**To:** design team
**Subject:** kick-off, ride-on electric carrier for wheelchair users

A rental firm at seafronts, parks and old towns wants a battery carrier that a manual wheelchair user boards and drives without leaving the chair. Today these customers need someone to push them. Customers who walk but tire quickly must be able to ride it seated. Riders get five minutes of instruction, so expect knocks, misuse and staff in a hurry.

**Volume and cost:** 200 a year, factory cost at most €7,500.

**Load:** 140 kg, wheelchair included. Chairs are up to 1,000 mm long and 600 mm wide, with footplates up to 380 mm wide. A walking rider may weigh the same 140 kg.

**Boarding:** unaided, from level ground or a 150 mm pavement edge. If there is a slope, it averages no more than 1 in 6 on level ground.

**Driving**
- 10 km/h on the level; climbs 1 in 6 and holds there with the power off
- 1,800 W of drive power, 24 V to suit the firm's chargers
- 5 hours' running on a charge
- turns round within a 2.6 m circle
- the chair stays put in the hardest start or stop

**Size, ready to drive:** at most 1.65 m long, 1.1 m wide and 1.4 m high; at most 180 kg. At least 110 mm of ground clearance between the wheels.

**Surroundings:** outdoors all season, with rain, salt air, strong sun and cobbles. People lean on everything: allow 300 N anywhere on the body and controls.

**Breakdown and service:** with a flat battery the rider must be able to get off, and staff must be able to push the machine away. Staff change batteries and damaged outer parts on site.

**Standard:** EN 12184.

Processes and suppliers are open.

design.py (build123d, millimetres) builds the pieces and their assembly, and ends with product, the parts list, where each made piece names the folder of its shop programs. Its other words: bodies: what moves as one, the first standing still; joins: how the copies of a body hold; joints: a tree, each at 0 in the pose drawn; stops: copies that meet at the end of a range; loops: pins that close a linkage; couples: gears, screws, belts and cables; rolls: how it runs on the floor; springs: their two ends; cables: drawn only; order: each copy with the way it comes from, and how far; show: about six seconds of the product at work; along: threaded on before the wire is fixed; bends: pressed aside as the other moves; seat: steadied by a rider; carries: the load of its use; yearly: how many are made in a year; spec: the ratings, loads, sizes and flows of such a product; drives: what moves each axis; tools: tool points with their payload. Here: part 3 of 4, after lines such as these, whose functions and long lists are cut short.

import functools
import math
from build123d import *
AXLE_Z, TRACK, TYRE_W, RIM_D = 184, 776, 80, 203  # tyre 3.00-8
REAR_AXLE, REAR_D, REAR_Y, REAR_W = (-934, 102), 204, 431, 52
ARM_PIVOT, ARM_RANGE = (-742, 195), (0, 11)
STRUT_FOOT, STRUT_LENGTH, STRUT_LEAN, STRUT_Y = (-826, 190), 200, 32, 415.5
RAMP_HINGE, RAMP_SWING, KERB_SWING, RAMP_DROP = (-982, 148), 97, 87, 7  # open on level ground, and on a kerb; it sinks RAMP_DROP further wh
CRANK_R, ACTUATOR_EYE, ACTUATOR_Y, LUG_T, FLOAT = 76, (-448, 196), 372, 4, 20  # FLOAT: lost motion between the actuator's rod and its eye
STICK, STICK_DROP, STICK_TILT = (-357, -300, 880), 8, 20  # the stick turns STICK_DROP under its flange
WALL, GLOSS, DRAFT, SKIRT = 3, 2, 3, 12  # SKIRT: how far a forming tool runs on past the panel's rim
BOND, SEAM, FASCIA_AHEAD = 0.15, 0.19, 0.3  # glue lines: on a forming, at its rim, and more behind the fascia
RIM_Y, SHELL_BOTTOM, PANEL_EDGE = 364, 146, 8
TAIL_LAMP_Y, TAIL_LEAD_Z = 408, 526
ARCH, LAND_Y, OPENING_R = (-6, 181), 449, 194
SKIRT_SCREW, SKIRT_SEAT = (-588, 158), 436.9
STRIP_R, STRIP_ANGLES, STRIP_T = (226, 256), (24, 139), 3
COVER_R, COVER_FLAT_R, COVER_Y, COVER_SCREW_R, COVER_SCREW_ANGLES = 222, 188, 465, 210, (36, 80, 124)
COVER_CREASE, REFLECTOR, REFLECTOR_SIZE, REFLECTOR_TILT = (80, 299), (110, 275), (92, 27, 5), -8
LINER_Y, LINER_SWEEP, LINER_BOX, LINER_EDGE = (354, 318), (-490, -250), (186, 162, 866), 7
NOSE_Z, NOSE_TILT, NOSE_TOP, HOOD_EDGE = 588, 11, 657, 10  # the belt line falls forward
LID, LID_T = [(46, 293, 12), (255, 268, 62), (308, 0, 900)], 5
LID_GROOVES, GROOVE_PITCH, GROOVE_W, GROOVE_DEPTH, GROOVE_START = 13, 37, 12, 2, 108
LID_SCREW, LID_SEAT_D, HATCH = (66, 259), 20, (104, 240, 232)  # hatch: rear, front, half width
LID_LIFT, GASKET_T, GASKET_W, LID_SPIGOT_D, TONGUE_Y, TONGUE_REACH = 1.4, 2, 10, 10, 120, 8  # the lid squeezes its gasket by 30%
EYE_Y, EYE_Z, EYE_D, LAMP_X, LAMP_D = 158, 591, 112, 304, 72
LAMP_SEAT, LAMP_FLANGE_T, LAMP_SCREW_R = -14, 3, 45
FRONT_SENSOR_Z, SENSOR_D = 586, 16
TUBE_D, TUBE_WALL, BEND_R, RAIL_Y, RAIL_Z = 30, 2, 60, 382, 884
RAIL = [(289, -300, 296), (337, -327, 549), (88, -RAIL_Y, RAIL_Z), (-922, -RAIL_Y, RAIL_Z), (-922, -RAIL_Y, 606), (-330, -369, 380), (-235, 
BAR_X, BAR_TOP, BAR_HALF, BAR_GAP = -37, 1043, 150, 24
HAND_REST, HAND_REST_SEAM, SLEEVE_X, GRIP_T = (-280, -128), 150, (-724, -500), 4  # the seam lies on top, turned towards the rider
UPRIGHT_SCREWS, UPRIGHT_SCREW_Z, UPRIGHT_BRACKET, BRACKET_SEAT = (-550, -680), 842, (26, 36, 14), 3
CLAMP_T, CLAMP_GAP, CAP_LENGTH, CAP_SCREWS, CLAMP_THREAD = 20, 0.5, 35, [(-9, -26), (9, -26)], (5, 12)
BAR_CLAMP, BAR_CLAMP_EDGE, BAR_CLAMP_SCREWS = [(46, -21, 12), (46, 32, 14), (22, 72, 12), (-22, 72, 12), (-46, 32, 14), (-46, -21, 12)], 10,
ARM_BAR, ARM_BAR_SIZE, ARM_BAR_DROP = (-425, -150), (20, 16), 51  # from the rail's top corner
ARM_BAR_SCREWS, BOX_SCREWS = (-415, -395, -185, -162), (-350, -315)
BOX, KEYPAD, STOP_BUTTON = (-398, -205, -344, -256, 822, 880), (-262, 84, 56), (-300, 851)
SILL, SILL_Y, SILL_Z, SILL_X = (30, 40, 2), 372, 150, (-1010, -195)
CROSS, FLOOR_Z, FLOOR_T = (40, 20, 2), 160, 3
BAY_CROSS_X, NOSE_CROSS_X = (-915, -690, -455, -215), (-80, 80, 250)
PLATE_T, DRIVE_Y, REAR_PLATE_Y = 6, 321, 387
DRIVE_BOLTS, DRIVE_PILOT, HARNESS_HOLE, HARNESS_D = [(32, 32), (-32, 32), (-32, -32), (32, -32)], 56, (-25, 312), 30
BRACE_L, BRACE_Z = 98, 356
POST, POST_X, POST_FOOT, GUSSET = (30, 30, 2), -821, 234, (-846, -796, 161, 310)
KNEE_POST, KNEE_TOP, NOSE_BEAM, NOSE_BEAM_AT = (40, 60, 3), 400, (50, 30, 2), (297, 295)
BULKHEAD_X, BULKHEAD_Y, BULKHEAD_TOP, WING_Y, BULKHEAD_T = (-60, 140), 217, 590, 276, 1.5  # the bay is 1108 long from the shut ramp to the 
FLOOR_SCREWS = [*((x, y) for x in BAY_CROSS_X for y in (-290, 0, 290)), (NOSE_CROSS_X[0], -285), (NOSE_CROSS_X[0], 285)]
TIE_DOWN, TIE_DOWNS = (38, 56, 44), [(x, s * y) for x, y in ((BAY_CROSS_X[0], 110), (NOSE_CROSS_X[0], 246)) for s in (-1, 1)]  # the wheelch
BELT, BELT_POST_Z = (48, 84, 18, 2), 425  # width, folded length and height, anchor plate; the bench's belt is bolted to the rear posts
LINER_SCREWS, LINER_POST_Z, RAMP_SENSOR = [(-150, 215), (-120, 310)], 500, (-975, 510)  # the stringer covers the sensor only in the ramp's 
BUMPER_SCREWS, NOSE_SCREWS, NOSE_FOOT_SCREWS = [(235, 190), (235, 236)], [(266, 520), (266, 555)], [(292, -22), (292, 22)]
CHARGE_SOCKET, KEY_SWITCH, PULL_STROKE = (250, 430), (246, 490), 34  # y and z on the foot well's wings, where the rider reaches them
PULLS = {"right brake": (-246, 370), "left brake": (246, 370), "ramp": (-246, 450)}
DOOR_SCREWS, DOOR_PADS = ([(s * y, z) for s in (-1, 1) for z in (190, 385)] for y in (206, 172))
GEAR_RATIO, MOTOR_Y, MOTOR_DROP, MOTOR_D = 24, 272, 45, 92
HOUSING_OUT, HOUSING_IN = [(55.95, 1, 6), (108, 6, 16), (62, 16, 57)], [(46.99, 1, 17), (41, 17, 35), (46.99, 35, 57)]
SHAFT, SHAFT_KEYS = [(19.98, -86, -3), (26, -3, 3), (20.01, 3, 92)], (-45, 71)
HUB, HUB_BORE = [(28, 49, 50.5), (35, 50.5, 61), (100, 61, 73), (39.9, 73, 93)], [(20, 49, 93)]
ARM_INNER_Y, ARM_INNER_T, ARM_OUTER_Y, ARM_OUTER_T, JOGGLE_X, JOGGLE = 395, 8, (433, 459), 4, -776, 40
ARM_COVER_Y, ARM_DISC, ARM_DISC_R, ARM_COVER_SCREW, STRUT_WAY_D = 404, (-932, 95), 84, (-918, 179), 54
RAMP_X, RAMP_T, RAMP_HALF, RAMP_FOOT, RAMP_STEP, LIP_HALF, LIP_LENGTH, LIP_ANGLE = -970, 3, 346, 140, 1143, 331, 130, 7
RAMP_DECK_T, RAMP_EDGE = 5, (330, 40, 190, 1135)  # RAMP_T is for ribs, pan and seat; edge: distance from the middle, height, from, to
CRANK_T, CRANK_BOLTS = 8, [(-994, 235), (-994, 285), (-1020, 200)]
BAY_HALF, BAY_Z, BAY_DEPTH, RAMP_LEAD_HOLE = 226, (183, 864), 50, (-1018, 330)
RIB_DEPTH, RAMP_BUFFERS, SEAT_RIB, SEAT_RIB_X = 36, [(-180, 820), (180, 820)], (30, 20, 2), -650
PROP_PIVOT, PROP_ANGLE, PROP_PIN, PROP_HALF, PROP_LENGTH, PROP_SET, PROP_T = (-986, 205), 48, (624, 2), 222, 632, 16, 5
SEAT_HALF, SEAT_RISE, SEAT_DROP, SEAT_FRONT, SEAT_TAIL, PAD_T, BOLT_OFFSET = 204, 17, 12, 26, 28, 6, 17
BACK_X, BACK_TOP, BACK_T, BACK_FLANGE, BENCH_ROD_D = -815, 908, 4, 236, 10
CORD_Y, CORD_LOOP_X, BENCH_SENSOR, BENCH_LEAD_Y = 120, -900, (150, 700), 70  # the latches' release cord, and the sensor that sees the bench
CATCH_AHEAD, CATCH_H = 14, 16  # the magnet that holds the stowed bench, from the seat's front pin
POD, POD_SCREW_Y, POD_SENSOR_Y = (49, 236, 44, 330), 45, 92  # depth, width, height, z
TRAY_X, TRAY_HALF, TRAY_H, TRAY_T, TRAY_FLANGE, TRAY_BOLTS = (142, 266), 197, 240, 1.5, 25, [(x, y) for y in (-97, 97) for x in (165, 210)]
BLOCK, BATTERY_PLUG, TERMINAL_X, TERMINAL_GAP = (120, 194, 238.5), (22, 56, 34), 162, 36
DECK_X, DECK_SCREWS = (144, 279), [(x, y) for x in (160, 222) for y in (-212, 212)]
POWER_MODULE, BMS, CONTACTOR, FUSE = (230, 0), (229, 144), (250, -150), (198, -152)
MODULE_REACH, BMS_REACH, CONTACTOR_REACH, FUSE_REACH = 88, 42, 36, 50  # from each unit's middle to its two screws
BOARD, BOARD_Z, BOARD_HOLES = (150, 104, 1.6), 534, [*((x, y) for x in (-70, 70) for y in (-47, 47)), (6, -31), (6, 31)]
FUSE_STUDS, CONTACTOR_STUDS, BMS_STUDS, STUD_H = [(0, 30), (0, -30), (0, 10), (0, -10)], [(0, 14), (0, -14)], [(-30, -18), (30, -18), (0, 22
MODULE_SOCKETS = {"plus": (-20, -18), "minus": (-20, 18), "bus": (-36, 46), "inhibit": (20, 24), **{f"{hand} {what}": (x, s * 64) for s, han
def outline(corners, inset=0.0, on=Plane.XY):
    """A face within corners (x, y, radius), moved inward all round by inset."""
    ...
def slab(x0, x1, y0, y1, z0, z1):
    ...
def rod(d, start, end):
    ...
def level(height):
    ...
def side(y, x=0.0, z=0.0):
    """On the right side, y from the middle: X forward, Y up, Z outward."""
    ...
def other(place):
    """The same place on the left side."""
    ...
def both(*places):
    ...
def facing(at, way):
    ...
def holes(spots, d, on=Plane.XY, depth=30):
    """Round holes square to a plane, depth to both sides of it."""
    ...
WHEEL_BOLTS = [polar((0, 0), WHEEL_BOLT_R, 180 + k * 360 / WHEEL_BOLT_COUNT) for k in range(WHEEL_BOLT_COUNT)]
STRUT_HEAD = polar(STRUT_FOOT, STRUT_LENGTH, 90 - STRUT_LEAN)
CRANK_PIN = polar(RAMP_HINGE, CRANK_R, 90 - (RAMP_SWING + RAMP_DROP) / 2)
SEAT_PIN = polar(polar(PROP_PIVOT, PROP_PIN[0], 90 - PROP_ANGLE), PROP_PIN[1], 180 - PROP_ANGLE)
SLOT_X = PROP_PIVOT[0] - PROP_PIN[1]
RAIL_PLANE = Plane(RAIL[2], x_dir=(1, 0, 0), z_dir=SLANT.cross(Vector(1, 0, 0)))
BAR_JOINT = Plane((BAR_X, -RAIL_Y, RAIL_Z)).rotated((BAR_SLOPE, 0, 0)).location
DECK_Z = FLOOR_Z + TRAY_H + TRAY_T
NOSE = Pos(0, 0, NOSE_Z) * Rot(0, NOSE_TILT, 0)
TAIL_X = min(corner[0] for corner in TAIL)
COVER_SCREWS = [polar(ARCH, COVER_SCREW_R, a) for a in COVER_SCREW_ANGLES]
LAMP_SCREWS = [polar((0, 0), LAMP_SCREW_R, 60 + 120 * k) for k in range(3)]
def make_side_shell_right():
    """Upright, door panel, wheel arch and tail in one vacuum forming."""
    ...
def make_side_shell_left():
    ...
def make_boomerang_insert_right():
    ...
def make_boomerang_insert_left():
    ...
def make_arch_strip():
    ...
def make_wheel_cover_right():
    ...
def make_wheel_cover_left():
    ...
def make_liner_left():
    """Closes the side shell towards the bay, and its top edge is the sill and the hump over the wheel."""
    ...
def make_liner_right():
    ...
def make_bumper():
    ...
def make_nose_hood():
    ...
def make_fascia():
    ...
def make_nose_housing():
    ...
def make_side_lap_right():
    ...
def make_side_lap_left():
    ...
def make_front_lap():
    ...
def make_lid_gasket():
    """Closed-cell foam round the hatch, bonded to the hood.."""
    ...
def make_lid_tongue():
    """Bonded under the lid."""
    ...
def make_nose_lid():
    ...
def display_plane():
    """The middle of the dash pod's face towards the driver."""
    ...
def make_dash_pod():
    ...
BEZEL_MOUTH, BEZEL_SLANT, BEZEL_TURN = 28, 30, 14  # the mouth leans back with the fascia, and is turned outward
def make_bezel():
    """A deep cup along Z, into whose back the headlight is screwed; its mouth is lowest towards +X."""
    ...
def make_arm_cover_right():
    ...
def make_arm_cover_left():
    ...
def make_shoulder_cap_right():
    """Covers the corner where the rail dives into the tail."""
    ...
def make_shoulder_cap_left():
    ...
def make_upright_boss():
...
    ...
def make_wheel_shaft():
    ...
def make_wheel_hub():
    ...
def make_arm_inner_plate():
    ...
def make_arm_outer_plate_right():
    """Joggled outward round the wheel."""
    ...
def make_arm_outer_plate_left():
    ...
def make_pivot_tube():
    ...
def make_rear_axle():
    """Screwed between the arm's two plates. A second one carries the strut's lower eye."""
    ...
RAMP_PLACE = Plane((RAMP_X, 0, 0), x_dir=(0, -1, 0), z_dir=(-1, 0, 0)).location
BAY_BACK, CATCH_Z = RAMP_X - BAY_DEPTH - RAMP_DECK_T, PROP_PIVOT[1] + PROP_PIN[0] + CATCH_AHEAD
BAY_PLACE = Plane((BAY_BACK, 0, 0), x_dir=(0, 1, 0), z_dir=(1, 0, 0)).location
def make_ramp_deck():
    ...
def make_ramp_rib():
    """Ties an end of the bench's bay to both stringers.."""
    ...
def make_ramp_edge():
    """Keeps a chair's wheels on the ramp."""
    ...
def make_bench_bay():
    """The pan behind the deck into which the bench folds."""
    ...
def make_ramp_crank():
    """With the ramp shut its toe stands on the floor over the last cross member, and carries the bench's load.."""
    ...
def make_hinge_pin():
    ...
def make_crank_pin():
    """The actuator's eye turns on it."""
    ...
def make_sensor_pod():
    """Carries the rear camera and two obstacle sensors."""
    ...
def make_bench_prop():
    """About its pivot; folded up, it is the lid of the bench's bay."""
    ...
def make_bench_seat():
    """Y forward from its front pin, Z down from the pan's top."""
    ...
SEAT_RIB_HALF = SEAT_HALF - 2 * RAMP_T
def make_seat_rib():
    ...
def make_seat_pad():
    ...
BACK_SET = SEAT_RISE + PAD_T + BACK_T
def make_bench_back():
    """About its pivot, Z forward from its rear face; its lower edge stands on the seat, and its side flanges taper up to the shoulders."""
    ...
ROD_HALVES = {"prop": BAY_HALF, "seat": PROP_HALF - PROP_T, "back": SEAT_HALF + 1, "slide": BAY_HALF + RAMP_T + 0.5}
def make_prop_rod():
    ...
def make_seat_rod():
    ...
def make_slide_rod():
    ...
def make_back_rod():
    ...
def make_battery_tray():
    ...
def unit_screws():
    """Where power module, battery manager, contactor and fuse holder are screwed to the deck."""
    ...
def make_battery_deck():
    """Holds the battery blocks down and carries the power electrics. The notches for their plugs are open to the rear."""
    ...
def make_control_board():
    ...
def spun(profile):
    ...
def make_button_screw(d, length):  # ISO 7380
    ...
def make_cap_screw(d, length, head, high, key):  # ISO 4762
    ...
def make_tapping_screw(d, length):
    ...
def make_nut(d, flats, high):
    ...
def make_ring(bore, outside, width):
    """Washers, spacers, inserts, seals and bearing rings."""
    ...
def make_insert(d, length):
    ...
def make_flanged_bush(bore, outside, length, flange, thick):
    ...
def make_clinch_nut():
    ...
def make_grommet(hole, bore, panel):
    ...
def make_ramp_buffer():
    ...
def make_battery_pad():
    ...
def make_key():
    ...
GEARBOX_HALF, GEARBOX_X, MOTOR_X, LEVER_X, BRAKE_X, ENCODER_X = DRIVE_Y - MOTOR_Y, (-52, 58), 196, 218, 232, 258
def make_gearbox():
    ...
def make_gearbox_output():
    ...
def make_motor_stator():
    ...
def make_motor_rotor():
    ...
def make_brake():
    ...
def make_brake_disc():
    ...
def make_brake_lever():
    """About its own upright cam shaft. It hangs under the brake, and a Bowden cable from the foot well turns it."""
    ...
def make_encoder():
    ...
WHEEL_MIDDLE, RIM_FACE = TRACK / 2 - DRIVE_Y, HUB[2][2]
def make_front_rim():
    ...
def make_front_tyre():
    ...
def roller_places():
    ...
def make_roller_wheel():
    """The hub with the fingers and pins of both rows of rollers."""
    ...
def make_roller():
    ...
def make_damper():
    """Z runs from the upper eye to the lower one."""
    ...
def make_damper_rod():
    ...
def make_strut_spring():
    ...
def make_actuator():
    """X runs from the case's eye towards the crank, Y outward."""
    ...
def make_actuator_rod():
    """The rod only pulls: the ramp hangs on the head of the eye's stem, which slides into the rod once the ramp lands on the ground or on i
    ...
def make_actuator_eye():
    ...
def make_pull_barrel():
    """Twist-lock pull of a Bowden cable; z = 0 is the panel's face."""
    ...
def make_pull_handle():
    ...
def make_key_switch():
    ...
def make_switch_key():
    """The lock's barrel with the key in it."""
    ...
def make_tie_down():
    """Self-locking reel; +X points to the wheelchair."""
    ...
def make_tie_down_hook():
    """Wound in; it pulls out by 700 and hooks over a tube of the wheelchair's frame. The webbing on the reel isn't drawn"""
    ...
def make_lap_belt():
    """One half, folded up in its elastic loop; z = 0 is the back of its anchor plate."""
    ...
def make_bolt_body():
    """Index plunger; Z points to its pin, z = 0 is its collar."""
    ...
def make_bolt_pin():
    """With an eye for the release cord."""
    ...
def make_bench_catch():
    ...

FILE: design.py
def make_joystick_base():
    with BuildPart() as base:
        with BuildSketch():
            RectangleRounded(68, 68, 6)
            with GridLocations(56, 56, 2, 2):
                Circle(4.5 / 2, mode=Mode.SUBTRACT)
        extrude(amount=4)
        add(rod(41, (0, 0, -30), (0, 0, 1)))
        add([rod(20.1, (0, -12.1, -STICK_DROP), (0, 12.1, -STICK_DROP)), spun([(0, -STICK_DROP), (6, -STICK_DROP), (10, 4), (0, 4)])], mode=Mode.SUBTRACT)
    return base.part


def make_joystick_gimbal():
    with BuildPart() as gimbal:
        add(rod(20, (0, -12, -STICK_DROP), (0, 12, -STICK_DROP)))
        add(rod(12.1, (-6.1, 0, -STICK_DROP), (6.1, 0, -STICK_DROP)), mode=Mode.SUBTRACT)
        extrude(outline([(-4.5, -STICK_DROP), (4.5, -STICK_DROP), (9, 4), (-9, 4)], 0, Plane.YZ), amount=4.1, both=True, mode=Mode.SUBTRACT)
    return gimbal.part


KNOB_GROOVES = [(78, 14), (82, 14.8), (86, 15.3), (90, 15.4), (94, 15.1), (98, 14.7), (102, 14.3)]  # height, radius at the root


def make_joystick_lever():
    with BuildPart() as lever:
        add([rod(12, (-6, 0, -STICK_DROP), (6, 0, -STICK_DROP)), rod(8, (0, 0, -STICK_DROP), (0, 0, 70))])
        add(spun([(0, 66), (11, 66), (17, 84, 40), (14.5, 108, 6), (0, 108)]))
        for z, root in KNOB_GROOVES:
            add(spun([(root, z - 0.6), (20, z - 0.6), (20, z + 0.6), (root, z + 0.6)]), mode=Mode.SUBTRACT)
    return lever.part


def make_joystick_boot():
    folds = [(31, 10), (29, 24), (27, 37), (25, 49), (22, 59)]
    outside = [(29, 4), *(p for r, z in folds for p in ((r, z), (r - 8, z + 6))), (11, 66)]
    return spun([*outside, (4, 66), (4, 63), *((r - 2.5, z) for r, z in outside[-3::-1])])


def make_keypad():
    _, length, width = KEYPAD
    with BuildPart() as keypad:
        with BuildSketch():
            RectangleRounded(length, width, 6)
        extrude(amount=2)
        with BuildSketch(level(2)):
            with GridLocations(26, 26, 3, 2):
                Circle(9)
        extrude(amount=5)
    return keypad.part


def make_stop_body():
    return spun([(0, -28), (7.5, -28), (7.5, -10), (8, -10), (8, 0), (13, 0), (13, 4), (4.05, 4), (4.05, -8), (5.6, -8), (5.6, -14), (0, -14)])


def make_stop_head():
    return spun([(0, -10), (5.5, -10), (5.5, -8), (4, -8), (4, 8), (13, 8), (13, 14, 4), (0, 15)])


def make_headlight():
    """Along Z, with its face at z = 0."""
    back, rim = LAMP_SEAT - LAMP_FLANGE_T, LAMP_SCREW_R + 7
    with BuildPart() as lamp:
        add(spun([(0, -52), (26, -52), (LAMP_D / 2, -34), (LAMP_D / 2, back), (rim, back), (rim, LAMP_SEAT), (LAMP_D / 2, LAMP_SEAT), (LAMP_D / 2, 0), (0, 0)]))
        add(holes(LAMP_SCREWS, 4.5, level(LAMP_SEAT)), mode=Mode.SUBTRACT)
    return lamp.part


def make_headlight_lens():
    return spun([(0, 0), (25, 0), (25, 2), (12, 7, 30), (0, 7)])


def make_sensor():
    """Also the camera: a barrel with a rim, for a 16 mm hole."""
    return spun([(0, -22), (SENSOR_D / 2, -22), (SENSOR_D / 2, 0), (SENSOR_D / 2 + 1.5, 0), (SENSOR_D / 2 + 1.5, 2, 1), (0, 2)])


def make_front_sensor():
    return spun([(0, -26), (SENSOR_D / 2 - 0.05, -26), (SENSOR_D / 2 - 0.05, 0), (0, 0)])


def make_ramp_sensor():
    return spun([(0, -40), (6, -40), (6, 0), (9, 0), (9, 3), (0, 3)])


def rounded_block(length, width, high, corner):
    with BuildPart() as block:
        with BuildSketch():
            RectangleRounded(length, width, corner)
        extrude(amount=high)
    return block.part


def make_tube_plug(size):
    w, h, wall = size
    with BuildPart() as end:
        add([rounded_block(w, h, 5, 1.5 * wall), Pos(0, 0, -13) * rounded_block(w - 2 * wall + 0.06, h - 2 * wall + 0.06, 13, wall)])
    return end.part


def make_reflector():
    length, width, high = REFLECTOR_SIZE
    with BuildPart() as lens:
        with BuildSketch():
            SlotOverall(length, width)
        extrude(amount=high)
        fillet(lens.edges().group_by(Axis.Z)[-1], 2)
    return lens.part


def make_charge_socket():
    with BuildPart() as socket:
        add([rounded_block(28, 46, 2.5, 4), rod(23.6, (0, 0, -24), (0, 0, 1))])
        add([rod(19, (0, 0, -12), (0, 0, 3)), *holes([(0, -18), (0, 18)], 4.5, depth=3)], mode=Mode.SUBTRACT)
    return socket.part


def make_battery_block():
    length, width, high = BLOCK
    with BuildPart() as block:
        add(rounded_block(length, width, high, 4))
        chamfer(block.edges().group_by(Axis.Z)[0], 2)
        add([slab(-length, length, -12, 12, 0, 5), slab(-length, length, 5 - width / 2, width / 2 - 5, high - 7, high)], mode=Mode.SUBTRACT)
        add([slab(-length / 2, 26 - length / 2, -55, 55, 150, 178), slab(8 - length / 2, 26 - length / 2, -55, 55, 150, 198)], mode=Mode.SUBTRACT)  # recessed grip
        socket, (plug_x, plug_y, _) = Pos(TERMINAL_X - sum(TRAY_X) / 2, 0, high), BATTERY_PLUG
        add(socket * Pos(0, 0, -7) * rounded_block(plug_x + 6, plug_y + 6, 21, 4))
        add(socket * rounded_block(plug_x, plug_y, 14, 2), mode=Mode.SUBTRACT)
    return block.part


def make_battery_plug():
    x, y, high = BATTERY_PLUG
    return rounded_block(x + 0.06, y + 0.06, high, 2)


def footed(shape, width, reach, terminals):
    """A unit on a foot with two screw holes, reach to either side, and terminals on its top."""
    top = shape.bounding_box().max.Z
    with BuildPart() as unit:
        add([shape, rounded_block(width, 2 * reach + 12, 3, 4), *(rod(14, (*spot, top), (*spot, top + STUD_H)) for spot in terminals)])
        add(holes([(0, -reach), (0, reach)], 4.5), mode=Mode.SUBTRACT)
    return unit.part


MODULE_H, BMS_H, CONTACTOR_H, FUSE_H = 44, 20, 58, 28


def make_power_module():
    return footed(rounded_block(96, 160, MODULE_H, 6), 96, MODULE_REACH, MODULE_SOCKETS.values())


def make_battery_manager():
    return footed(rounded_block(100, 72, BMS_H, 3), 60, BMS_REACH, BMS_STUDS)


def make_contactor():
    return footed(rod(54, (0, 0, 0), (0, 0, CONTACTOR_H)), 22, CONTACTOR_REACH, CONTACTOR_STUDS)


def make_fuse_holder():
    return footed(rounded_block(26, 84, FUSE_H, 3), 22, FUSE_REACH, FUSE_STUDS)


# ======== Assembly. both() gives the right side's places, then the left side's.
RIGHT, LEFT = side(0), other(side(0))
DRIVE = side(DRIVE_Y, 0, AXLE_Z)
GEARMOTORS = [Pos(0, s * MOTOR_Y, AXLE_Z) for s in (-1, 1)]
REAR_WHEELS = [side(s * REAR_Y, *REAR_AXLE) for s in (1, -1)]
STRUTS = [Pos(STRUT_HEAD[0], s * STRUT_Y, STRUT_HEAD[1]) * Rot(0, 180 + STRUT_LEAN, 0) for s in (-1, 1)]
BRACES = [Plane((POST_X + POST[0] / 2, s * (REAR_PLATE_Y - CROSS[1] / 2), BRACE_Z), x_dir=(0, 0, 1), z_dir=(1, 0, 0)).location for s in (-1, 1)]
ACTUATOR_WAY = Vector(CRANK_PIN[0] - ACTUATOR_EYE[0], 0, CRANK_PIN[1] - ACTUATOR_EYE[1]).normalized()
ACTUATOR = Plane((ACTUATOR_EYE[0], -ACTUATOR_Y, ACTUATOR_EYE[1]), x_dir=ACTUATOR_WAY, z_dir=ACTUATOR_WAY.cross(Vector(0, -1, 0))).location
PROP = Pos(PROP_PIVOT[0], 0, PROP_PIVOT[1]) * Rot(0, PROP_ANGLE, 0) * Pos(PROP_SET - RAMP_X, 0, 0) * RAMP_PLACE
SEAT = Plane((SEAT_PIN[0], 0, SEAT_PIN[1] + SEAT_RISE), x_dir=(0, 1, 0), z_dir=(0, 0, -1)).location
POD_PLACE = Pos(BAY_BACK - RAMP_X, 0, POD[3]) * RAMP_PLACE
BULKHEAD = Pos(BULKHEAD_X[1] - BAY_BACK, 0, 0) * BAY_PLACE
BOARD_PLACE = BULKHEAD * Pos(0, BOARD_Z, 8)
HOOD_TOP, JOY, TURN_OVER = Pos(0, 0, NOSE_TOP), RAIL_PLANE.location, Rot(0, 180, 0)
STOP_PLACE = facing((STOP_BUTTON[0], BOX[3], STOP_BUTTON[1]), (0, 1, 0))
SOCKET_PLACE, KEY_PLACE, *PULL_PLACES = (Pos(BULKHEAD_X[0] - RAMP_X, *spot) * RAMP_PLACE for spot in (CHARGE_SOCKET, KEY_SWITCH, *PULLS.values()))
TIE_DOWN_PLACES = [Pos(x, y, FLOOR_Z) * Rot(0, 0, 0 if x == BAY_CROSS_X[0] else 180) for x, y in TIE_DOWNS]
REEL_PLACES = [*(at * Pos(0, 0, BELT[3]) for at in TIE_DOWN_PLACES[:2]), *TIE_DOWN_PLACES[2:]]  # the rear pair stands on the anchors of the chair's belt
BELT_PLACES = both(Plane((POST_X, POST[1] / 2 - SILL_Y, BELT_POST_Z), x_dir=(0, 0, -1), z_dir=(0, 1, 0)).location)
EYES = [Pos(LAMP_X, s * EYE_Y, EYE_Z) * Rot(0, 90, 0) * Rot(0, 0, 180 - s * BEZEL_TURN) for s in (-1, 1)]
SLIDE_PIN, BOLT_AT, BACK_PIN = (SLOT_X, SEAT_PIN[1]), (SLOT_X - BOLT_OFFSET, SEAT_PIN[1]), (BACK_X, SEAT_PIN[1])
BAY_OUT, CRANK_OUT, SLEEVE_Y = BAY_HALF + RAMP_T, RAMP_HALF + CRANK_T, SILL_Y - SILL[0] / 2
CRANK_PIN_END, STRUT_STUD_END = CRANK_OUT + CRANK_SLEEVE[-1][2], REAR_PLATE_Y + PLATE_T + STRUT_STUD[-1][2]
RAIL_FOOT = Plane(RAIL[0], z_dir=Vector(RAIL[0]) - Vector(RAIL[1]))
FRONT_SENSOR_X, ARM_OUT = 345, ARM_OUTER_Y[1] + ARM_OUTER_T
LEAN = math.tan(math.radians(DRAFT))
TAIL_LAMP = Plane((TAIL_X - BOND + (TAIL_LAMP_Y - RIM_Y) * LEAN, -TAIL_LAMP_Y, RAMP_SENSOR[1]), x_dir=(0, 0, 1), z_dir=(-1, -LEAN, 0)).location


def flat_pair(y, thickness, x=0.0, z=0.0):
    """The same flat plate on both sides, its inner face y from the middle."""
    return [side(y, x, z), side(-y - thickness, x, z)]


def inward(y, x, z):
    return side(y, x, z) * TURN_OVER


def on_rail(x, s):
    return Plane((x, s * RAIL_Y, RAIL_Z), x_dir=(0, 0, -1), z_dir=(1, 0, 0)).location


def upright(x, y, z):
    return [Pos(x, -y, z), Pos(x, y, z)]


if __name__ == "__main__":
    button, tapping, ring = make_button_screw, make_tapping_screw, make_ring
    hinge_bush, arm_bush = make_flanged_bush(16, 18, 17, 24, 1), make_flanged_bush(20, 23, 16.5, 30, 1.5)
    assembly = Compound(children=[
        *[Plane((SILL_X[0], s * SILL_Y, SILL_Z), x_dir=(0, 1, 0), z_dir=(1, 0, 0)).location * make_side_member() for s in (-1, 1)],  # Side member
        *[side(0, x, FLOOR_Z - FLOOR_T - CROSS[1] / 2) * make_bay_cross_member() for x in BAY_CROSS_X],  # Bay cross member
        *[side(0, x, FLOOR_Z - FLOOR_T - CROSS[1] / 2) * make_nose_cross_member() for x in NOSE_CROSS_X],  # Nose cross member

        NOSE_BEAM_PLACE * make_nose_beam(),  # Nose beam-1
        *[at * make_drive_plate() for at in flat_pair(DRIVE_Y, PLATE_T)],  # Drive plate
        *[at * make_rear_plate() for at in flat_pair(REAR_PLATE_Y, PLATE_T)],  # Rear plate
        *[at * make_post_gusset() for at in flat_pair(SILL_Y - SILL[0] / 2 - PLATE_T, PLATE_T)],  # Post gusset
        Pos(POST_X, -SILL_Y, POST_FOOT) * make_rear_post_right(),  # Rear post right-1
        Pos(POST_X, SILL_Y, POST_FOOT) * make_rear_post_left(),  # Rear post left-1
        *[at * make_knee_post() for at in upright(SILL_X[1] - KNEE_POST[0] / 2, REAR_PLATE_Y - KNEE_POST[1] / 2, SILL_Z + SILL[1] / 2)],  # Knee post
        *[Plane((x, s * SILL_Y, SILL_Z), x_dir=(0, 1, 0), z_dir=(way, 0, 0)).location * make_tube_plug(SILL) for x, way in zip(SILL_X, (-1, 1)) for s in (-1, 1)],  # Side member plug
        *[at * make_tube_plug(KNEE_POST) for at in upright(SILL_X[1] - KNEE_POST[0] / 2, REAR_PLATE_Y - KNEE_POST[1] / 2, KNEE_TOP)],  # Knee post plug
        *[at * ring(11, RAIL_LEAD_D + 0.6, 7) for at in (Pos(RAIL_LEAD_X, -RAIL_Y, RAIL_Z) * Rot(-90 - RAIL_LEAD_DIP, 0, 0) * Pos(0, 0, 10), RAIL_FOOT.offset(11.5).location)],  # Rail grommet
        *[at * make_grommet(HARNESS_D, 24, PLATE_T) for at in both(side(DRIVE_Y, *HARNESS_HOLE))],  # Harness grommet
        *[at * make_strut_brace() for at in BRACES],  # Strut brace
        *[at * Pos(0, 0, BRACE_L) * make_tube_plug(CROSS) for at in BRACES],  # Brace plug
        Pos() * make_rail_right(),  # Rail right-1
        Pos() * make_rail_left(),  # Rail left-1
        BULKHEAD * make_bulkhead(),  # Bulkhead-1
        *[side(ACTUATOR_Y + dy, *ACTUATOR_EYE) * make_actuator_lug() for dy in (-11 - LUG_T, 11)],  # Actuator lug
        *[at * make_arch_stay() for at in both(*(side(DRIVE_Y + PLATE_T, *spot) for spot in COVER_SCREWS))],  # Arch stay
        *[at * make_skirt_stay() for at in both(side(REAR_PLATE_Y, *SKIRT_SCREW))],  # Skirt stay
        *[at * make_strut_stud() for at in both(side(REAR_PLATE_Y + PLATE_T, *STRUT_HEAD))],  # Strut stud
        *[at * make_pivot_stud() for at in both(side(REAR_PLATE_Y, *ARM_PIVOT))],  # Pivot stud
        *[at * make_hinge_sleeve() for at in both(side(SLEEVE_Y, *RAMP_HINGE))],  # Hinge sleeve
        *[at * hinge_bush for at in both(inward(SLEEVE_Y, *RAMP_HINGE))],  # Hinge bush
        Pos(0, 0, FLOOR_Z - FLOOR_T) * make_floor(),  # Floor-1
        *[Pos(*spot, FLOOR_Z) * tapping(4.8, 13) for spot in FLOOR_SCREWS],  # Floor screw
        *[at * make_tie_down() for at in REEL_PLACES],  # Tie-down
        *[at * make_tie_down_hook() for at in REEL_PLACES],  # Tie-down hook
        *[at * make_lap_belt() for at in (*BELT_PLACES, *TIE_DOWN_PLACES[:2])],  # Lap belt
        *[at * Pos(0, 0, POST[2] - POST[1]) * ring(8.4, 12, POST[1] - POST[2]) for at in BELT_PLACES],  # Belt sleeve
        *[at * Pos(0, 0, BELT[3]) * button(8, 50) for at in BELT_PLACES],  # Belt bolt
        *[at * Pos(0, 0, -POST[1] - PLATE_T - 9.2) * make_nut(8, 13, 9.2) for at in BELT_PLACES],  # Belt nut
        *[at * Pos(0, 0, -FLOOR_T - CROSS[1]) * ring(8.4, 12, CROSS[1] - CROSS[2]) for at in TIE_DOWN_PLACES],  # Tie-down sleeve
        *[at * Pos(0, 0, -FLOOR_T - CROSS[1] - 2) * ring(8.4, 24, 2) for at in TIE_DOWN_PLACES],  # Tie-down washer
        *[at * Pos(0, 0, -FLOOR_T - CROSS[1] - 2) * TURN_OVER * button(8, 35) for at in TIE_DOWN_PLACES],  # Tie-down bolt

        *[at * make_gearbox() for at in GEARMOTORS],  # Gearbox
        *[at * make_gearbox_output() for at in GEARMOTORS],  # Gearbox output
        *[at * make_motor_stator() for at in GEARMOTORS],  # Motor stator
        *[at * make_motor_rotor() for at in GEARMOTORS],  # Motor rotor
        *[at * make_brake() for at in GEARMOTORS],  # Brake
        *[at * make_brake_disc() for at in GEARMOTORS],  # Brake disc
        *[at * Pos(LEVER_X, 0, MOTOR_DROP) * Rot(180, 0, 0) * make_brake_lever() for at in GEARMOTORS],  # Brake lever
        *[at * make_encoder() for at in GEARMOTORS],  # Encoder
        *[at * make_bearing_housing() for at in both(DRIVE)],  # Bearing housing
        *[at * ring(29.2, 47, 14) for at in both(DRIVE * Pos(0, 0, 3), DRIVE * Pos(0, 0, 35))],  # Wheel bearing outer
        *[at * ring(20, 28.6, 14) for at in both(DRIVE * Pos(0, 0, 3), DRIVE * Pos(0, 0, 35))],  # Wheel bearing inner
        *[at * ring(20.2, 26, 18) for at in both(DRIVE * Pos(0, 0, 17))],  # Bearing spacer
        *[at * ring(35, 47, 7) for at in both(DRIVE * Pos(0, 0, 50))],  # Shaft seal
        *[at * make_wheel_shaft() for at in both(DRIVE)],  # Wheel shaft
        *[at * make_key() for at in both(*(DRIVE * Pos(0, 0, z) for z in SHAFT_KEYS))],  # Key
        *[at * make_cap_screw(8, 30, 13, 8, 6) for at in both(*(DRIVE * Pos(*spot, HOUSING_OUT[1][2]) for spot in DRIVE_BOLTS))],  # Drive bolt
        *[at * make_wheel_hub() for at in both(DRIVE)],  # Wheel hub
        *[at * ring(8.4, 30, 2.5) for at in both(DRIVE * Pos(0, 0, HUB[-1][2]))],  # Hub washer
        *[at * make_cap_screw(8, 20, 13, 8, 6) for at in both(DRIVE * Pos(0, 0, HUB[-1][2] + 2.5))],  # Hub screw
        *[at * make_front_rim() for at in both(DRIVE)],  # Front rim
        *[at * make_front_tyre() for at in both(DRIVE * Pos(0, 0, WHEEL_MIDDLE))],  # Front tyre
        *[at * make_cap_screw(8, 20, 13, 8, 6) for at in both(*(DRIVE * Pos(*spot, RIM_FACE + 6) for spot in WHEEL_BOLTS))],  # Wheel bolt

        *[at * make_arm_inner_plate() for at in flat_pair(ARM_INNER_Y, ARM_INNER_T)],  # Arm inner plate
        side(ARM_OUTER_Y[0]) * make_arm_outer_plate_right(),  # Arm outer plate right-1
        other(side(ARM_OUTER_Y[0])) * make_arm_outer_plate_left(),  # Arm outer plate left-1
        *[at * make_pivot_tube() for at in both(side(PIVOT_TUBE_Y, *ARM_PIVOT))],  # Pivot tube
        *[at * arm_bush for at in both(inward(PIVOT_TUBE_Y, *ARM_PIVOT), side(PIVOT_TUBE_Y + PIVOT_TUBE[0][0][2], *ARM_PIVOT))],  # Arm bush
        *[at * ring(8.4, 30, 2.5) for at in both(side(REAR_PLATE_Y + PIVOT_STUD[-1][2], *ARM_PIVOT))],  # Pivot washer
        *[at * button(8, 16) for at in both(side(REAR_PLATE_Y + PIVOT_STUD[-1][2] + 2.5, *ARM_PIVOT))],  # Pivot screw
        *[at * make_roller_wheel() for at in REAR_WHEELS],  # Roller wheel
        *[at * spot * roller for roller in [make_roller()] for at in REAR_WHEELS for spot in roller_places()],  # Roller
        *[at * Pos(0, 0, z) * ring(22, 35, 11) for at in REAR_WHEELS for z in (-REAR_W / 2, REAR_W / 2 - 11)],  # Rear bearing outer
        *[at * Pos(0, 0, z) * ring(15, 21.4, 11) for at in REAR_WHEELS for z in (-REAR_W / 2, REAR_W / 2 - 11)],  # Rear bearing inner
        *[at * Pos(0, 0, z) * ring(15, 21, 2) for at in REAR_WHEELS for z in (-REAR_W / 2 - 2, REAR_W / 2)],  # Axle shim
        *[at * Pos(0, 0, 11 - REAR_W / 2) * ring(15.2, 20, REAR_W - 22) for at in REAR_WHEELS],  # Axle spacer
        *[at * make_rear_axle() for at in both(side(ARM_INNER_Y + ARM_INNER_T, *REAR_AXLE))],  # Rear axle
        *[at * button(8, 20) for at in both(inward(ARM_INNER_Y, *REAR_AXLE))],  # Axle screw
        *[at * ring(8.4, 16, COVER_BOSS_L - 1) for at in both(side(ARM_OUT, *REAR_AXLE))],  # Axle screw spacer
        *[at * button(8, 30) for at in both(side(ARM_OUT + COVER_BOSS_L - 1, *REAR_AXLE))],  # Outer axle screw
        *[at * make_cover_boss() for at in both(side(ARM_OUT, *ARM_COVER_SCREW))],  # Cover boss
        RIGHT * make_arm_cover_right(),  # Arm cover right-1
        LEFT * make_arm_cover_left(),  # Arm cover left-1
        *[at * button(6, 12) for at in both(side(ARM_OUT + COVER_BOSS_L + WALL, *ARM_COVER_SCREW))],  # Arm cover screw
        *[at * make_damper() for at in STRUTS],  # Damper
        *[at * make_damper_rod() for at in STRUTS],  # Damper rod
        *[at * spring for spring in [make_strut_spring()] for at in STRUTS],  # Strut spring
        *[at * make_rear_axle() for at in both(side(ARM_INNER_Y + ARM_INNER_T, *STRUT_FOOT))],  # Strut axle
        *[at * ring(15.2, 20, 30) for at in both(side(STRUT_Y + 13, *STRUT_FOOT))],  # Strut spacer
        *[at * button(8, 20) for at in both(inward(ARM_INNER_Y, *STRUT_FOOT), side(ARM_OUT, *STRUT_FOOT))],  # Strut axle screw
        *[at * ring(8.4, 24, 2) for at in both(side(STRUT_STUD_END, *STRUT_HEAD))],  # Strut washer
        *[at * button(8, 16) for at in both(side(STRUT_STUD_END + 2, *STRUT_HEAD))],  # Strut screw

        RAMP_PLACE * make_ramp_deck(),  # Ramp deck-1
        BAY_PLACE * make_bench_bay(),  # Bench bay-1
        *[at * make_ramp_edge() for at in flat_pair(RAMP_EDGE[0], RAMP_DECK_T)],  # Ramp edge
        *[Pos(RAMP_X - RAMP_DECK_T, 0, z) * Rot(0, 0, 180) * make_ramp_rib() for z in (BAY_Z[0] - 2 * RAMP_T, BAY_Z[1] + RAMP_T)],  # Ramp rib
        *[BAY_PLACE * Pos(spot) * TURN_OVER * make_ramp_buffer() for spot in RAMP_BUFFERS],  # Ramp buffer
        *[BAY_PLACE * Pos(*spot, RAMP_T) * button(8, 10) for spot in RAMP_BUFFERS],  # Buffer screw
        other(side(RAMP_HALF - RAMP_DECK_T, *RAMP_LEAD_HOLE)) * make_grommet(12, 7, RAMP_DECK_T),  # Ramp grommet-1
        *[at * make_ramp_crank() for at in flat_pair(RAMP_HALF, CRANK_T)],  # Ramp crank
        *[at * button(8, 25) for at in both(*(side(CRANK_OUT, *spot) for spot in CRANK_BOLTS))],  # Crank bolt
        *[at * make_nut(8, 13, 9.2) for at in both(*(inward(RAMP_HALF - RAMP_DECK_T, *spot) for spot in CRANK_BOLTS))],  # Crank nut
        *[at * make_hinge_pin() for at in both(side(RAMP_HALF, *RAMP_HINGE))],  # Hinge pin
        *[at * ring(16.2, 22, 1.5) for at in both(side(CRANK_OUT, *RAMP_HINGE))],  # Hinge shim
        side(CRANK_OUT, *CRANK_PIN) * make_crank_pin(),  # Crank pin-1
        inward(RAMP_HALF, *CRANK_PIN) * button(10, 50),  # Crank pin bolt-1
        side(CRANK_PIN_END, *CRANK_PIN) * ring(10.5, 20, 2),  # Crank pin washer-1
        side(CRANK_PIN_END + 2, *CRANK_PIN) * make_nut(10, 16, 11.5),  # Crank pin nut-1
        ACTUATOR * make_actuator(),  # Actuator-1
        ACTUATOR * make_actuator_rod(),  # Actuator rod-1
        ACTUATOR * make_actuator_eye(),  # Actuator eye-1
        inward(ACTUATOR_Y - 15, *ACTUATOR_EYE) * button(10, 45),  # Actuator bolt-1
        side(ACTUATOR_Y + 15, *ACTUATOR_EYE) * make_nut(10, 16, 11.5),  # Actuator nut-1
        POD_PLACE * make_sensor_pod(),  # Sensor pod-1
        *[BAY_PLACE * Pos(s * POD_SCREW_Y, POD[3], RAMP_T) * tapping(4.8, 19) for s in (-1, 1)],  # Pod screw
        POD_PLACE * Pos(0, 0, POD[0] - 2) * make_sensor(),  # Rear camera-1
        *[POD_PLACE * Pos(s * POD_SENSOR_Y, 0, POD[0] - 2) * make_sensor() for s in (-1, 1)],  # Rear sensor
        *[POD_PLACE * Pos(y, 0, POD[0] - 14) * ring(16, 20, 4) for y in (-POD_SENSOR_Y, 0, POD_SENSOR_Y)],  # Pod nut
        BAY_PLACE * Pos(0, CATCH_Z, RAMP_T) * make_bench_catch(),  # Bench catch-1
        BAY_PLACE * Pos(0, CATCH_Z, 0) * TURN_OVER * button(5, 10),  # Catch screw-1
        SEAT * Pos(0, CATCH_AHEAD, -1) * rounded_block(30, 18, 1, 3),  # Catch plate-1
        BAY_PLACE * Pos(*BENCH_SENSOR, RAMP_T) * rounded_block(28, 16, 5, 2),  # Bench sensor-1
        BAY_PLACE * Pos(BENCH_LEAD_Y, POD[3]) * make_grommet(12, 7, RAMP_T),  # Bay grommet-1
        *[Pos(BOLT_AT[0], s * CORD_Y, SEAT_PIN[1] + SEAT_RISE - RAMP_T) * make_grommet(12, 7, RAMP_T) for s in (-1, 1)],  # Cord grommet
        PROP * make_bench_prop(),  # Bench prop-1
        SEAT * make_bench_seat(),  # Bench seat-1
        side(-SEAT_RIB_HALF, SEAT_RIB_X, SEAT_PIN[1] + SEAT_RISE - RAMP_T - SEAT_RIB[1] / 2) * make_seat_rib(),  # Seat rib-1
        SEAT * Pos(0, 0, -PAD_T) * make_seat_pad(),  # Seat pad-1
        Pos(BACK_X - BACK_SET - BAY_BACK, 0, SEAT_PIN[1]) * BAY_PLACE * make_bench_back(),  # Bench back-1
        side(0, *PROP_PIVOT) * make_prop_rod(),  # Prop rod-1
        side(0, *SEAT_PIN) * make_seat_rod(),  # Seat rod-1
        side(0, *BACK_PIN) * make_back_rod(),  # Back rod-1
        *[at * button(5, 12) for at in both(side(BAY_OUT, *PROP_PIVOT), side(PROP_HALF, *SEAT_PIN), side(ROD_HALVES["back"] + BACK_T, *BACK_PIN))],  # Rod screw
        *[at * ring(10.3, 16, 12) for at in both(side(SEAT_HALF + 0.5, *SEAT_PIN))],  # Seat spacer
        *[at * ring(10.3, 16, 3.5) for at in both(side(PROP_HALF + 0.25, *PROP_PIVOT))],  # Prop spacer
        side(0, *SLIDE_PIN) * make_slide_rod(),  # Slide rod-1
        *[at * ring(10.3, 14, 21) for at in both(side(SEAT_HALF + 0.5, *SLIDE_PIN))],  # Slide spacer
        *[at * ring(5.3, 15, 1.2) for at in both(side(ROD_HALVES["slide"], *SLIDE_PIN))],  # Slide washer
        *[at * button(5, 12) for at in both(side(ROD_HALVES["slide"] + 1.2, *SLIDE_PIN))],  # Slide screw
        *[at * Rot(0, 0, 30) * make_nut(10, 16, 5) for at in both(side(SEAT_HALF, *BOLT_AT))],  # Bench bolt nut
        *[at * make_bolt_body() for at in both(side(SEAT_HALF - RAMP_T, *BOLT_AT))],  # Bench bolt
        *[at * make_bolt_pin() for at in both(side(SEAT_HALF - RAMP_T, *BOLT_AT))],  # Bench bolt pin

        Pos(0, 0, FLOOR_Z) * make_battery_tray(),  # Battery tray-1
        *[Pos(*spot, FLOOR_Z + TRAY_T) * button(6, 16) for spot in TRAY_BOLTS],  # Tray bolt
        *[Pos(*spot, FLOOR_Z - FLOOR_T) * TURN_OVER * make_nut(6, 10, 7) for spot in TRAY_BOLTS],  # Tray nut
        *[at * make_battery_block() for at in upright(sum(TRAY_X) / 2, BLOCK[1] / 2 + 0.5, FLOOR_Z + TRAY_T)],  # Battery block
        *[at * make_battery_plug() for at in upright(TERMINAL_X, BLOCK[1] / 2 + 0.5, FLOOR_Z + TRAY_T + BLOCK[2])],  # Battery plug
        *[BULKHEAD * Pos(*spot, BULKHEAD_T) * make_clinch_nut() for spot in DOOR_SCREWS],  # Door nut
        BULKHEAD * Pos(0, 0, -BULKHEAD_T) * make_battery_door(),  # Battery door-1
        *[BULKHEAD * Pos(spot) * TURN_OVER * make_battery_pad() for spot in DOOR_PADS],  # Battery pad
        *[BULKHEAD * Pos(*spot, -BULKHEAD_T) * TURN_OVER * button(5, 8) for spot in DOOR_SCREWS],  # Door screw
        Pos(0, 0, DECK_Z - TRAY_T) * make_battery_deck(),  # Battery deck-1
        *[Pos(*spot, DECK_Z) * tapping(4.2, 9.5) for spot in DECK_SCREWS],  # Deck screw
        Pos(*POWER_MODULE, DECK_Z) * make_power_module(),  # Power module-1
        Pos(*BMS, DECK_Z) * make_battery_manager(),  # Battery manager-1
        Pos(*CONTACTOR, DECK_Z) * make_contactor(),  # Contactor-1
        Pos(*FUSE, DECK_Z) * make_fuse_holder(),  # Main fuse-1
        *[Pos(*spot, DECK_Z + 3) * tapping(4.2, 9.5) for spot in unit_screws()],  # Unit screw
        *[BOARD_PLACE * Pos(*spot, -8) * ring(3, 4.2, 8) for spot in BOARD_HOLES],  # Board standoff
        BOARD_PLACE * make_control_board(),  # Control board-1
        *[BOARD_PLACE * Pos(*spot, BOARD[2]) * button(3, 6) for spot in BOARD_HOLES],  # Board screw
        SOCKET_PLACE * make_charge_socket(),  # Charge socket-1
        *[SOCKET_PLACE * Pos(0, z, 2.5) * tapping(4.2, 9.5) for z in (-18, 18)],  # Socket screw
        KEY_PLACE * make_key_switch(),  # Key switch-1
        KEY_PLACE * make_switch_key(),  # Switch key-1
        KEY_PLACE * Pos(0, 0, -BULKHEAD_T - 3) * make_nut(19, 22, 3),  # Key switch nut-1
        *[at * make_pull_barrel() for at in PULL_PLACES],  # Pull barrel
        *[at * make_pull_handle() for at in PULL_PLACES],  # Pull handle
        *[at * Pos(0, 0, -BULKHEAD_T - 6) * make_nut(12, 18, 6) for at in PULL_PLACES],  # Pull nut

        Pos() * make_bumper(),  # Bumper-1
        *[at * make_bumper_block() for at in both(side(DRIVE_Y + PLATE_T, BUMPER_SCREWS[0][0], (BUMPER_SCREWS[0][1] + BUMPER_SCREWS[1][1]) / 2))],  # Bumper block
        *[at * button(5, 40) for at in both(*(side(bumper_side(x) + 0.09, x, z) for x, z in BUMPER_SCREWS))],  # Bumper screw
        Pos() * make_deck_filler_right(),  # Deck filler right-1
        Pos() * make_deck_filler_left(),  # Deck filler left-1
        NOSE * make_nose_housing(),  # Nose housing-1
        Pos() * make_nose_mount_right(),  # Nose mount right-1
        Pos() * make_nose_mount_left(),  # Nose mount left-1
        Pos() * make_nose_foot(),  # Nose foot-1
        *[facing((BULKHEAD_X[0], s * y, z), (-1, 0, 0)) * tapping(4.8, 19) for s in (-1, 1) for y, z in NOSE_SCREWS],  # Nose screw
        *[Pos(*spot, NOSE_BEAM_AT[1] + NOSE_BEAM[1] / 2 - NOSE_BEAM[2]) * TURN_OVER * tapping(4.8, 19) for spot in NOSE_FOOT_SCREWS],  # Nose foot screw
        NOSE * make_side_lap_right(),  # Side lap right-1
        NOSE * make_side_lap_left(),  # Side lap left-1
        NOSE * make_front_lap(),  # Front lap-1
        NOSE * make_nose_hood(),  # Nose hood-1
        NOSE * make_fascia(),  # Fascia-1
        *[at * make_bezel() for at in EYES],  # Bezel
        *[at * make_headlight() for at in EYES],  # Headlight
        *[at * Pos(*spot, LAMP_SEAT - LAMP_FLANGE_T) * TURN_OVER * tapping(4.2, 13) for at in EYES for spot in LAMP_SCREWS],  # Headlight screw
        *[at * ring(55, 69, 3) for at in EYES],  # Light ring
        *[at * make_headlight_lens() for at in EYES],  # Headlight lens
        Pos(FRONT_SENSOR_X, 0, FRONT_SENSOR_Z) * Rot(0, 90, 0) * make_front_sensor(),  # Front sensor-1
        *[at * make_lid_boss() for at in upright(*LID_SCREW, NOSE_TOP - WALL)],  # Lid boss
        *[at * make_insert(5, 8) for at in upright(*LID_SCREW, NOSE_TOP + LID_LIFT)],  # Lid insert
        HOOD_TOP * make_lid_gasket(),  # Lid gasket-1
        Pos(0, 0, NOSE_TOP + LID_LIFT) * make_nose_lid(),  # Nose lid-1
        *[at * make_lid_tongue() for at in upright(HATCH[1], TONGUE_Y, NOSE_TOP + LID_LIFT)],  # Lid tongue
        *[at * button(5, 12) for at in upright(*LID_SCREW, NOSE_TOP + LID_LIFT + LID_T - GROOVE_DEPTH)],  # Lid screw
        HOOD_TOP * make_dash_pod(),  # Dash pod-1
        HOOD_TOP * display_plane().location * rounded_block(120, 54, 8, 4),  # Display-1

        RIGHT * make_side_shell_right(),  # Side shell right-1
        LEFT * make_side_shell_left(),  # Side shell left-1
        RIGHT * make_boomerang_insert_right(),  # Boomerang insert right-1
        LEFT * make_boomerang_insert_left(),  # Boomerang insert left-1
        *[at * Rot(0, 0, turn * sum(STRIP_ANGLES) / 2 - 90) * make_arch_strip() for at, turn in zip(both(side(0, *ARCH)), (1, -1))],  # Arch strip
        RIGHT * make_wheel_cover_right(),  # Wheel cover right-1
        LEFT * make_wheel_cover_left(),  # Wheel cover left-1
        *[at * make_reflector() for at in both(side(COVER_Y + BOND, *REFLECTOR) * Rot(0, 0, REFLECTOR_TILT))],  # Reflector
        *[at * button(5, 16) for at in both(*(side(LAND_Y + WALL, *spot) for spot in COVER_SCREWS), side(SKIRT_SEAT + 2, *SKIRT_SCREW))],  # Shell screw
        *[at * ring(5.3, 15, 2) for at in both(side(SKIRT_SEAT, *SKIRT_SCREW))],  # Skirt washer
        *[at * rounded_block(56, 40, 6, 6) for at in both(TAIL_LAMP)],  # Tail lamp
        RIGHT * make_shoulder_cap_right(),  # Shoulder cap right-1
        LEFT * make_shoulder_cap_left(),  # Shoulder cap left-1
        *[on_rail(SLEEVE_X[0], s) * make_rail_sleeve() for s in (-1, 1)],  # Rail sleeve
        *[at * make_upright_boss() for at in (*(side(LINER_Y[0] + WALL, x, UPRIGHT_SCREW_Z) for x in UPRIGHT_SCREWS), *(inward(-LINER_Y[0] - WALL, x, UPRIGHT_SCREW_Z) for x in UPRIGHT_SCREWS))],  # Upright boss
        RIGHT * make_liner_left(),  # Liner left-1
        LEFT * make_liner_right(),  # Liner right-1
        *[at * make_upright_bracket() for at in both(*(inward(LINER_Y[0], x, UPRIGHT_SCREW_Z) for x in UPRIGHT_SCREWS))],  # Upright bracket
        *[at * tapping(4.8, 19) for at in both(*(inward(LINER_Y[0] - BRACKET_SEAT, x, UPRIGHT_SCREW_Z) for x in UPRIGHT_SCREWS))],  # Upright screw
        *[at * tapping(4.8, 13) for at in both(inward(LINER_Y[0], POST_X, LINER_POST_Z))],  # Post screw
        *[at * button(5, 10) for at in both(*(inward(LINER_Y[1], *spot) for spot in LINER_SCREWS))],  # Liner screw
        *[at * make_ramp_sensor() for at in both(inward(LINER_Y[0], *RAMP_SENSOR))],  # Ramp sensor
        *[at * make_nut(12, 18, 6) for at in both(side(LINER_Y[0] + WALL, *RAMP_SENSOR))],  # Ramp sensor nut

        Pos(BAR_X, 0, 0) * make_cross_bar(),  # Cross bar-1
        *[at * make_bar_clamp() for at in (BAR_JOINT, Pos(2 * BAR_X, 0, 0) * Rot(0, 0, 180) * BAR_JOINT)],  # Bar clamp
        *[at * TURN_OVER * make_bar_clamp_cap() for at in (BAR_JOINT, Pos(2 * BAR_X, 0, 0) * Rot(0, 0, 180) * BAR_JOINT)],  # Bar clamp cap
        *[at * make_cap_screw(6, 20, 10, 6, 5) for at in both(*(BAR_JOINT * Pos(*spot, -BAR_CLAMP_SEAT[1]) * TURN_OVER for spot in BAR_CLAMP_SCREWS))],  # Bar clamp screw
        BAND_PLANE.location * make_front_band(),  # Front band-1

        on_rail(HAND_REST[0], -1) * Rot(0, 0, HAND_REST_SEAM) * make_hand_rest(),  # Hand rest-1
        JOY * Rot(0, 0, BRACKET_TURN) * make_joystick_bracket(),  # Joystick bracket-1
        JOY * make_joystick_clamp(),  # Joystick clamp-1
        *[JOY * at * make_clamp_cap() for at in clamp_places()],  # Clamp cap
        *[JOY * at * Pos(*spot, -CAP_SEAT) * TURN_OVER * make_cap_screw(5, 20, 8.5, 5, 4) for at in clamp_places() for spot in CAP_SCREWS],  # Cap screw
        ARM_BAR_PLACE * make_joystick_bar(),  # Joystick bar-1
        *[ARM_BAR_PLACE * Pos(x, 0, -ARM_BAR_SIZE[1]) * TURN_OVER * make_cap_screw(5, 25, 8.5, 5, 4) for x in ARM_BAR_SCREWS],  # Bar screw
        *[ARM_BAR_PLACE * Pos(x, 0, 0) * tapping(4.8, 32) for x in BOX_SCREWS],  # Box screw
        Pos() * make_joystick_box(),  # Joystick box-1
        Pos(0, 0, BOX[4] - WALL) * make_joystick_box_lid(),  # Joystick box lid-1
        *[Pos(*spot, BOX[4] - WALL) * TURN_OVER * tapping(4.2, 13) for spot in BOX_LID_SCREWS],  # Box lid screw
        Pos(STICK) * make_joystick_base(),  # Joystick base-1
        Pos(STICK) * make_joystick_gimbal(),  # Joystick gimbal-1
        Pos(STICK) * make_joystick_lever(),  # Joystick lever-1
        Pos(STICK) * make_joystick_boot(),  # Joystick boot-1
        *[Pos(*spot, STICK[2] + 4) * tapping(4.2, 13) for spot in STICK_SCREWS],  # Stick screw
        Pos(KEYPAD[0], STICK[1], BOX[5]) * make_keypad(),  # Keypad-1
        STOP_PLACE * make_stop_body(),  # Stop button-1
        STOP_PLACE * make_stop_head(),  # Stop button head-1
        STOP_PLACE * Pos(0, 0, -WALL - 4) * ring(16, 20, 4),  # Stop button nut-1
    ])


# ======== The product. In per-side lists, s is -1 on the right and 1 on the left; n numbers the side's copies.
SIDES = [(-1, 1, "right"), (1, 2, "left")]
UP, DOWN, AHEAD, ASTERN = [0, 0, 1], [0, 0, -1], [1, 0, 0], [-1, 0, 0]


def copies(name, count, first=1):
    return [f"{name}-{k}" for k in range(first, first + count)]


def of_side(name, n, count=1):
    return copies(name, count, (n - 1) * count + 1)


def one_each(n, *names):
    return [f"{name}-{n}" for name in names]


def at_side(s, y, spot):
    return [spot[0], s * y, spot[1]]


def put(what, way, travel, **more):
    return {"put": [what] if isinstance(what, str) else what, "from": list(way), "travel": travel, **more}


def led(what, *moves):
    return {"put": [what] if isinstance(what, str) else what, "path": [list(move) for move in moves]}


def under_seat(s):
    return (0, -s * 40, 0), (140, 0, -100), (0, s * 260, 0)


def bearing(kind, n, k):
    return [f"{kind} bearing {race}-{2 * n - 2 + k}" for race in ("outer", "inner")]


def first(*what):
    return {"put": list(what)}


def made(material, finish, *names):
    return {name: {"folder": name.lower().replace(" ", "_"), "material": material, "finish": finish} for name in names}


def handed(*names):
    return [f"{name} {hand}" for name in names for *_, hand in SIDES]


def standard(size, *names, finish="blackened steel"):
    return {name: {"bought": size, "finish": finish} for name in names}


def unit(name, material, finish, grams, *threads):
    return {"bought": name, "material": material, "finish": finish, "grams": grams, **({"threads": list(threads)} if threads else {})}


def thread(male, d, pitch, start, end):
    return {"male": male, "d": d, "pitch": pitch, "from": list(start), "to": list(end)}


COAT, PANEL, BLUE = "#2e2f32 paint", "#3a3b3e plastic", "#9fd6e3 plastic"
GEARMOTOR = "gear motor 24 V 900 W 3100 rpm with right-angle gearbox 24:1, spring brake 4 N m with cable release lever and its switch, Hall encoder"
STRUT, ROLLER_WHEEL = "coil-over damper 200 mm with bushed eyes 15 and compression spring 6.5 x 39.5 x 159, 53 N/mm, preload 1650 N", "double-row omni wheel 204 x 52, 36 rollers, 150 kg"
RAM, WHEEL = "electric linear actuator 24 V 4 A, 4000 N, 10 mm/s, stroke 125, self-locking, end switches, pull only with 20 of free travel in the rod end, damped quick release by cable", "wheel 3.00-8 with tyre, five bolts on 74"
JOYSTICK, STOP, LAMP, PLUNGER = "Hall joystick, two axes, 5 V, spring-centred, with bellows", "emergency stop button 16 mm, 26 mm head, twist release, 2 NC", "LED headlight 12 V 4 W with light ring and flange", "long spring index plunger M10 x 1, thread 24, pin 6, travel 7, with pull eye"
REEL, PULL, IGNITION = "wheelchair tie-down retractor, self-locking, 700 of 25 mm webbing with hook, 5 kN", "twist-lock T-handle with Bowden cable, barrel M12 x 1, travel 34", "key switch 19 mm, 36 V DC 20 A, off and on, sealed"
BARREL = thread(True, SENSOR_D, 1, (0, 0, 0), (0, 0, -22))

pieces = {
    **made("mild steel S235", COAT, "Side member", "Bay cross member", "Nose cross member", "Nose beam", "Drive plate", "Post gusset", "Knee post", "Strut brace", "Actuator lug", "Arch stay", "Skirt stay", "Cover boss", "Hinge sleeve", "Pivot tube", "Cross bar", *handed("Rail", "Rear post", "Arm outer plate")),
    **made("structural steel S355", COAT, "Rear plate", "Pivot stud", "Strut stud", "Arm inner plate", "Ramp crank", "Hinge pin"),
    **made("alloy steel 42CrMo4", "zinc steel", "Crank pin"),
    **made("steel DC01", COAT, "Bulkhead", "Battery door"),
    **made("galvanised steel DX51D", "zinc steel", "Battery tray", "Battery deck"),
    **made("steel C45", "zinc steel", "Wheel shaft", "Wheel hub", "Rear axle"), "Strut axle": {"folder": "rear_axle", "material": "steel C45", "finish": "zinc steel"},
    **made("aluminium 6061-T6", "aluminium", "Bearing housing"),
    **made("aluminium 6061-T6", "#3a3b3e paint", "Joystick bar", "Joystick bracket"),
    **made("aluminium 6061-T6", "#222326 paint", "Bar clamp", "Bar clamp cap"),
    **made("aluminium 6063-T6", "#3a3b3e paint", "Joystick clamp", "Clamp cap", "Seat rib"),
    **made("aluminium 5052-H32", "#3a3b3e paint", "Floor", "Ramp deck", "Ramp rib", "Ramp edge", "Bench bay", "Bench prop", "Bench seat", "Bench back"),
    **made("stainless steel 304", "stainless steel", "Prop rod", "Seat rod", "Back rod", "Slide rod"),
    **made("ASA", PANEL, "Bumper", "Nose housing", "Nose hood", "Nose lid", "Dash pod", "Joystick box lid", *handed("Side shell", "Liner", "Wheel cover", "Arm cover")),
    **made("ASA", BLUE, "Fascia", "Arch strip", *handed("Boomerang insert")),
    **made("ABS", "#101012 plastic", "Bezel"),
    **made("ASA", PANEL, "Bumper block", "Nose foot", "Upright boss", "Lid tongue", "Sensor pod", "Joystick box", *handed("Shoulder cap", "Nose mount")),
    **made("PA12", PANEL, "Lid boss", "Upright bracket", "Front lap", *handed("Deck filler", "Side lap")),
    **made("foam", "black foam", "Lid gasket"),
    **made("rubber EPDM", "#3a3b3e rubber", "Seat pad"),
    **made("fabric", "#2a2a30 fabric", "Front band"),
    **made("rubber EPDM", "#202124 rubber", "Hand rest", "Rail sleeve"),
    **made("FR4", "green", "Control board"),
    **standard("TAPPING 4.8x13", "Floor screw", "Post screw"), **standard("TAPPING 4.8x19", "Pod screw", "Nose screw", "Nose foot screw", "Upright screw"),
    **standard("TAPPING 4.8x32", "Box screw"), **standard("ISO4762 M5x20", "Cap screw"), **standard("ISO4762 M5x25", "Bar screw"),
    **standard("TAPPING 4.2x9.5", "Deck screw", "Unit screw", "Socket screw"), **standard("TAPPING 4.2x13", "Box lid screw", "Stick screw", "Headlight screw"),
    **standard("ISO4762 M8x30", "Drive bolt"), **standard("ISO4762 M8x20", "Hub screw", "Wheel bolt"), **standard("ISO4762 M6x20", "Bar clamp screw"),
    **standard("ISO7380 M8x10", "Buffer screw"), **standard("ISO7380 M8x16", "Pivot screw", "Strut screw"), **standard("ISO7380 M8x20", "Axle screw", "Strut axle screw"), **standard("ISO7380 M8x25", "Crank bolt"), **standard("ISO7380 M8x30", "Outer axle screw"), **standard("ISO7380 M8x35", "Tie-down bolt"), **standard("ISO7380 M8x50", "Belt bolt"), **standard("ISO7380 M10x45", "Actuator bolt"),
    **standard("ISO7380 M10x50", "Crank pin bolt"), **standard("ISO7380 M6x12", "Arm cover screw"), **standard("ISO7380 M6x16", "Tray bolt"), **standard("ISO7380 M5x8", "Door screw"), **standard("ISO7380 M3x6", "Board screw"),
    **standard("ISO7380 M5x10", "Liner screw", "Catch screw"), **standard("ISO7380 M5x12", "Rod screw", "Slide screw", "Lid screw"), **standard("ISO7380 M5x16", "Shell screw"), **standard("ISO7380 M5x40", "Bumper screw"),
    **standard("ISO7040 M6", "Tray nut"), **standard("ISO7040 M8", "Crank nut", "Belt nut"), **standard("ISO7040 M10", "Actuator nut", "Crank pin nut"), **standard("ISO4035 M10x1", "Bench bolt nut"), **standard("ISO4035 M12x1", "Ramp sensor nut", "Pull nut"),
    **standard("INSERT M5x8", "Lid insert", finish="brass"), **standard("STANDOFF M3x8", "Board standoff", finish="zinc steel"),
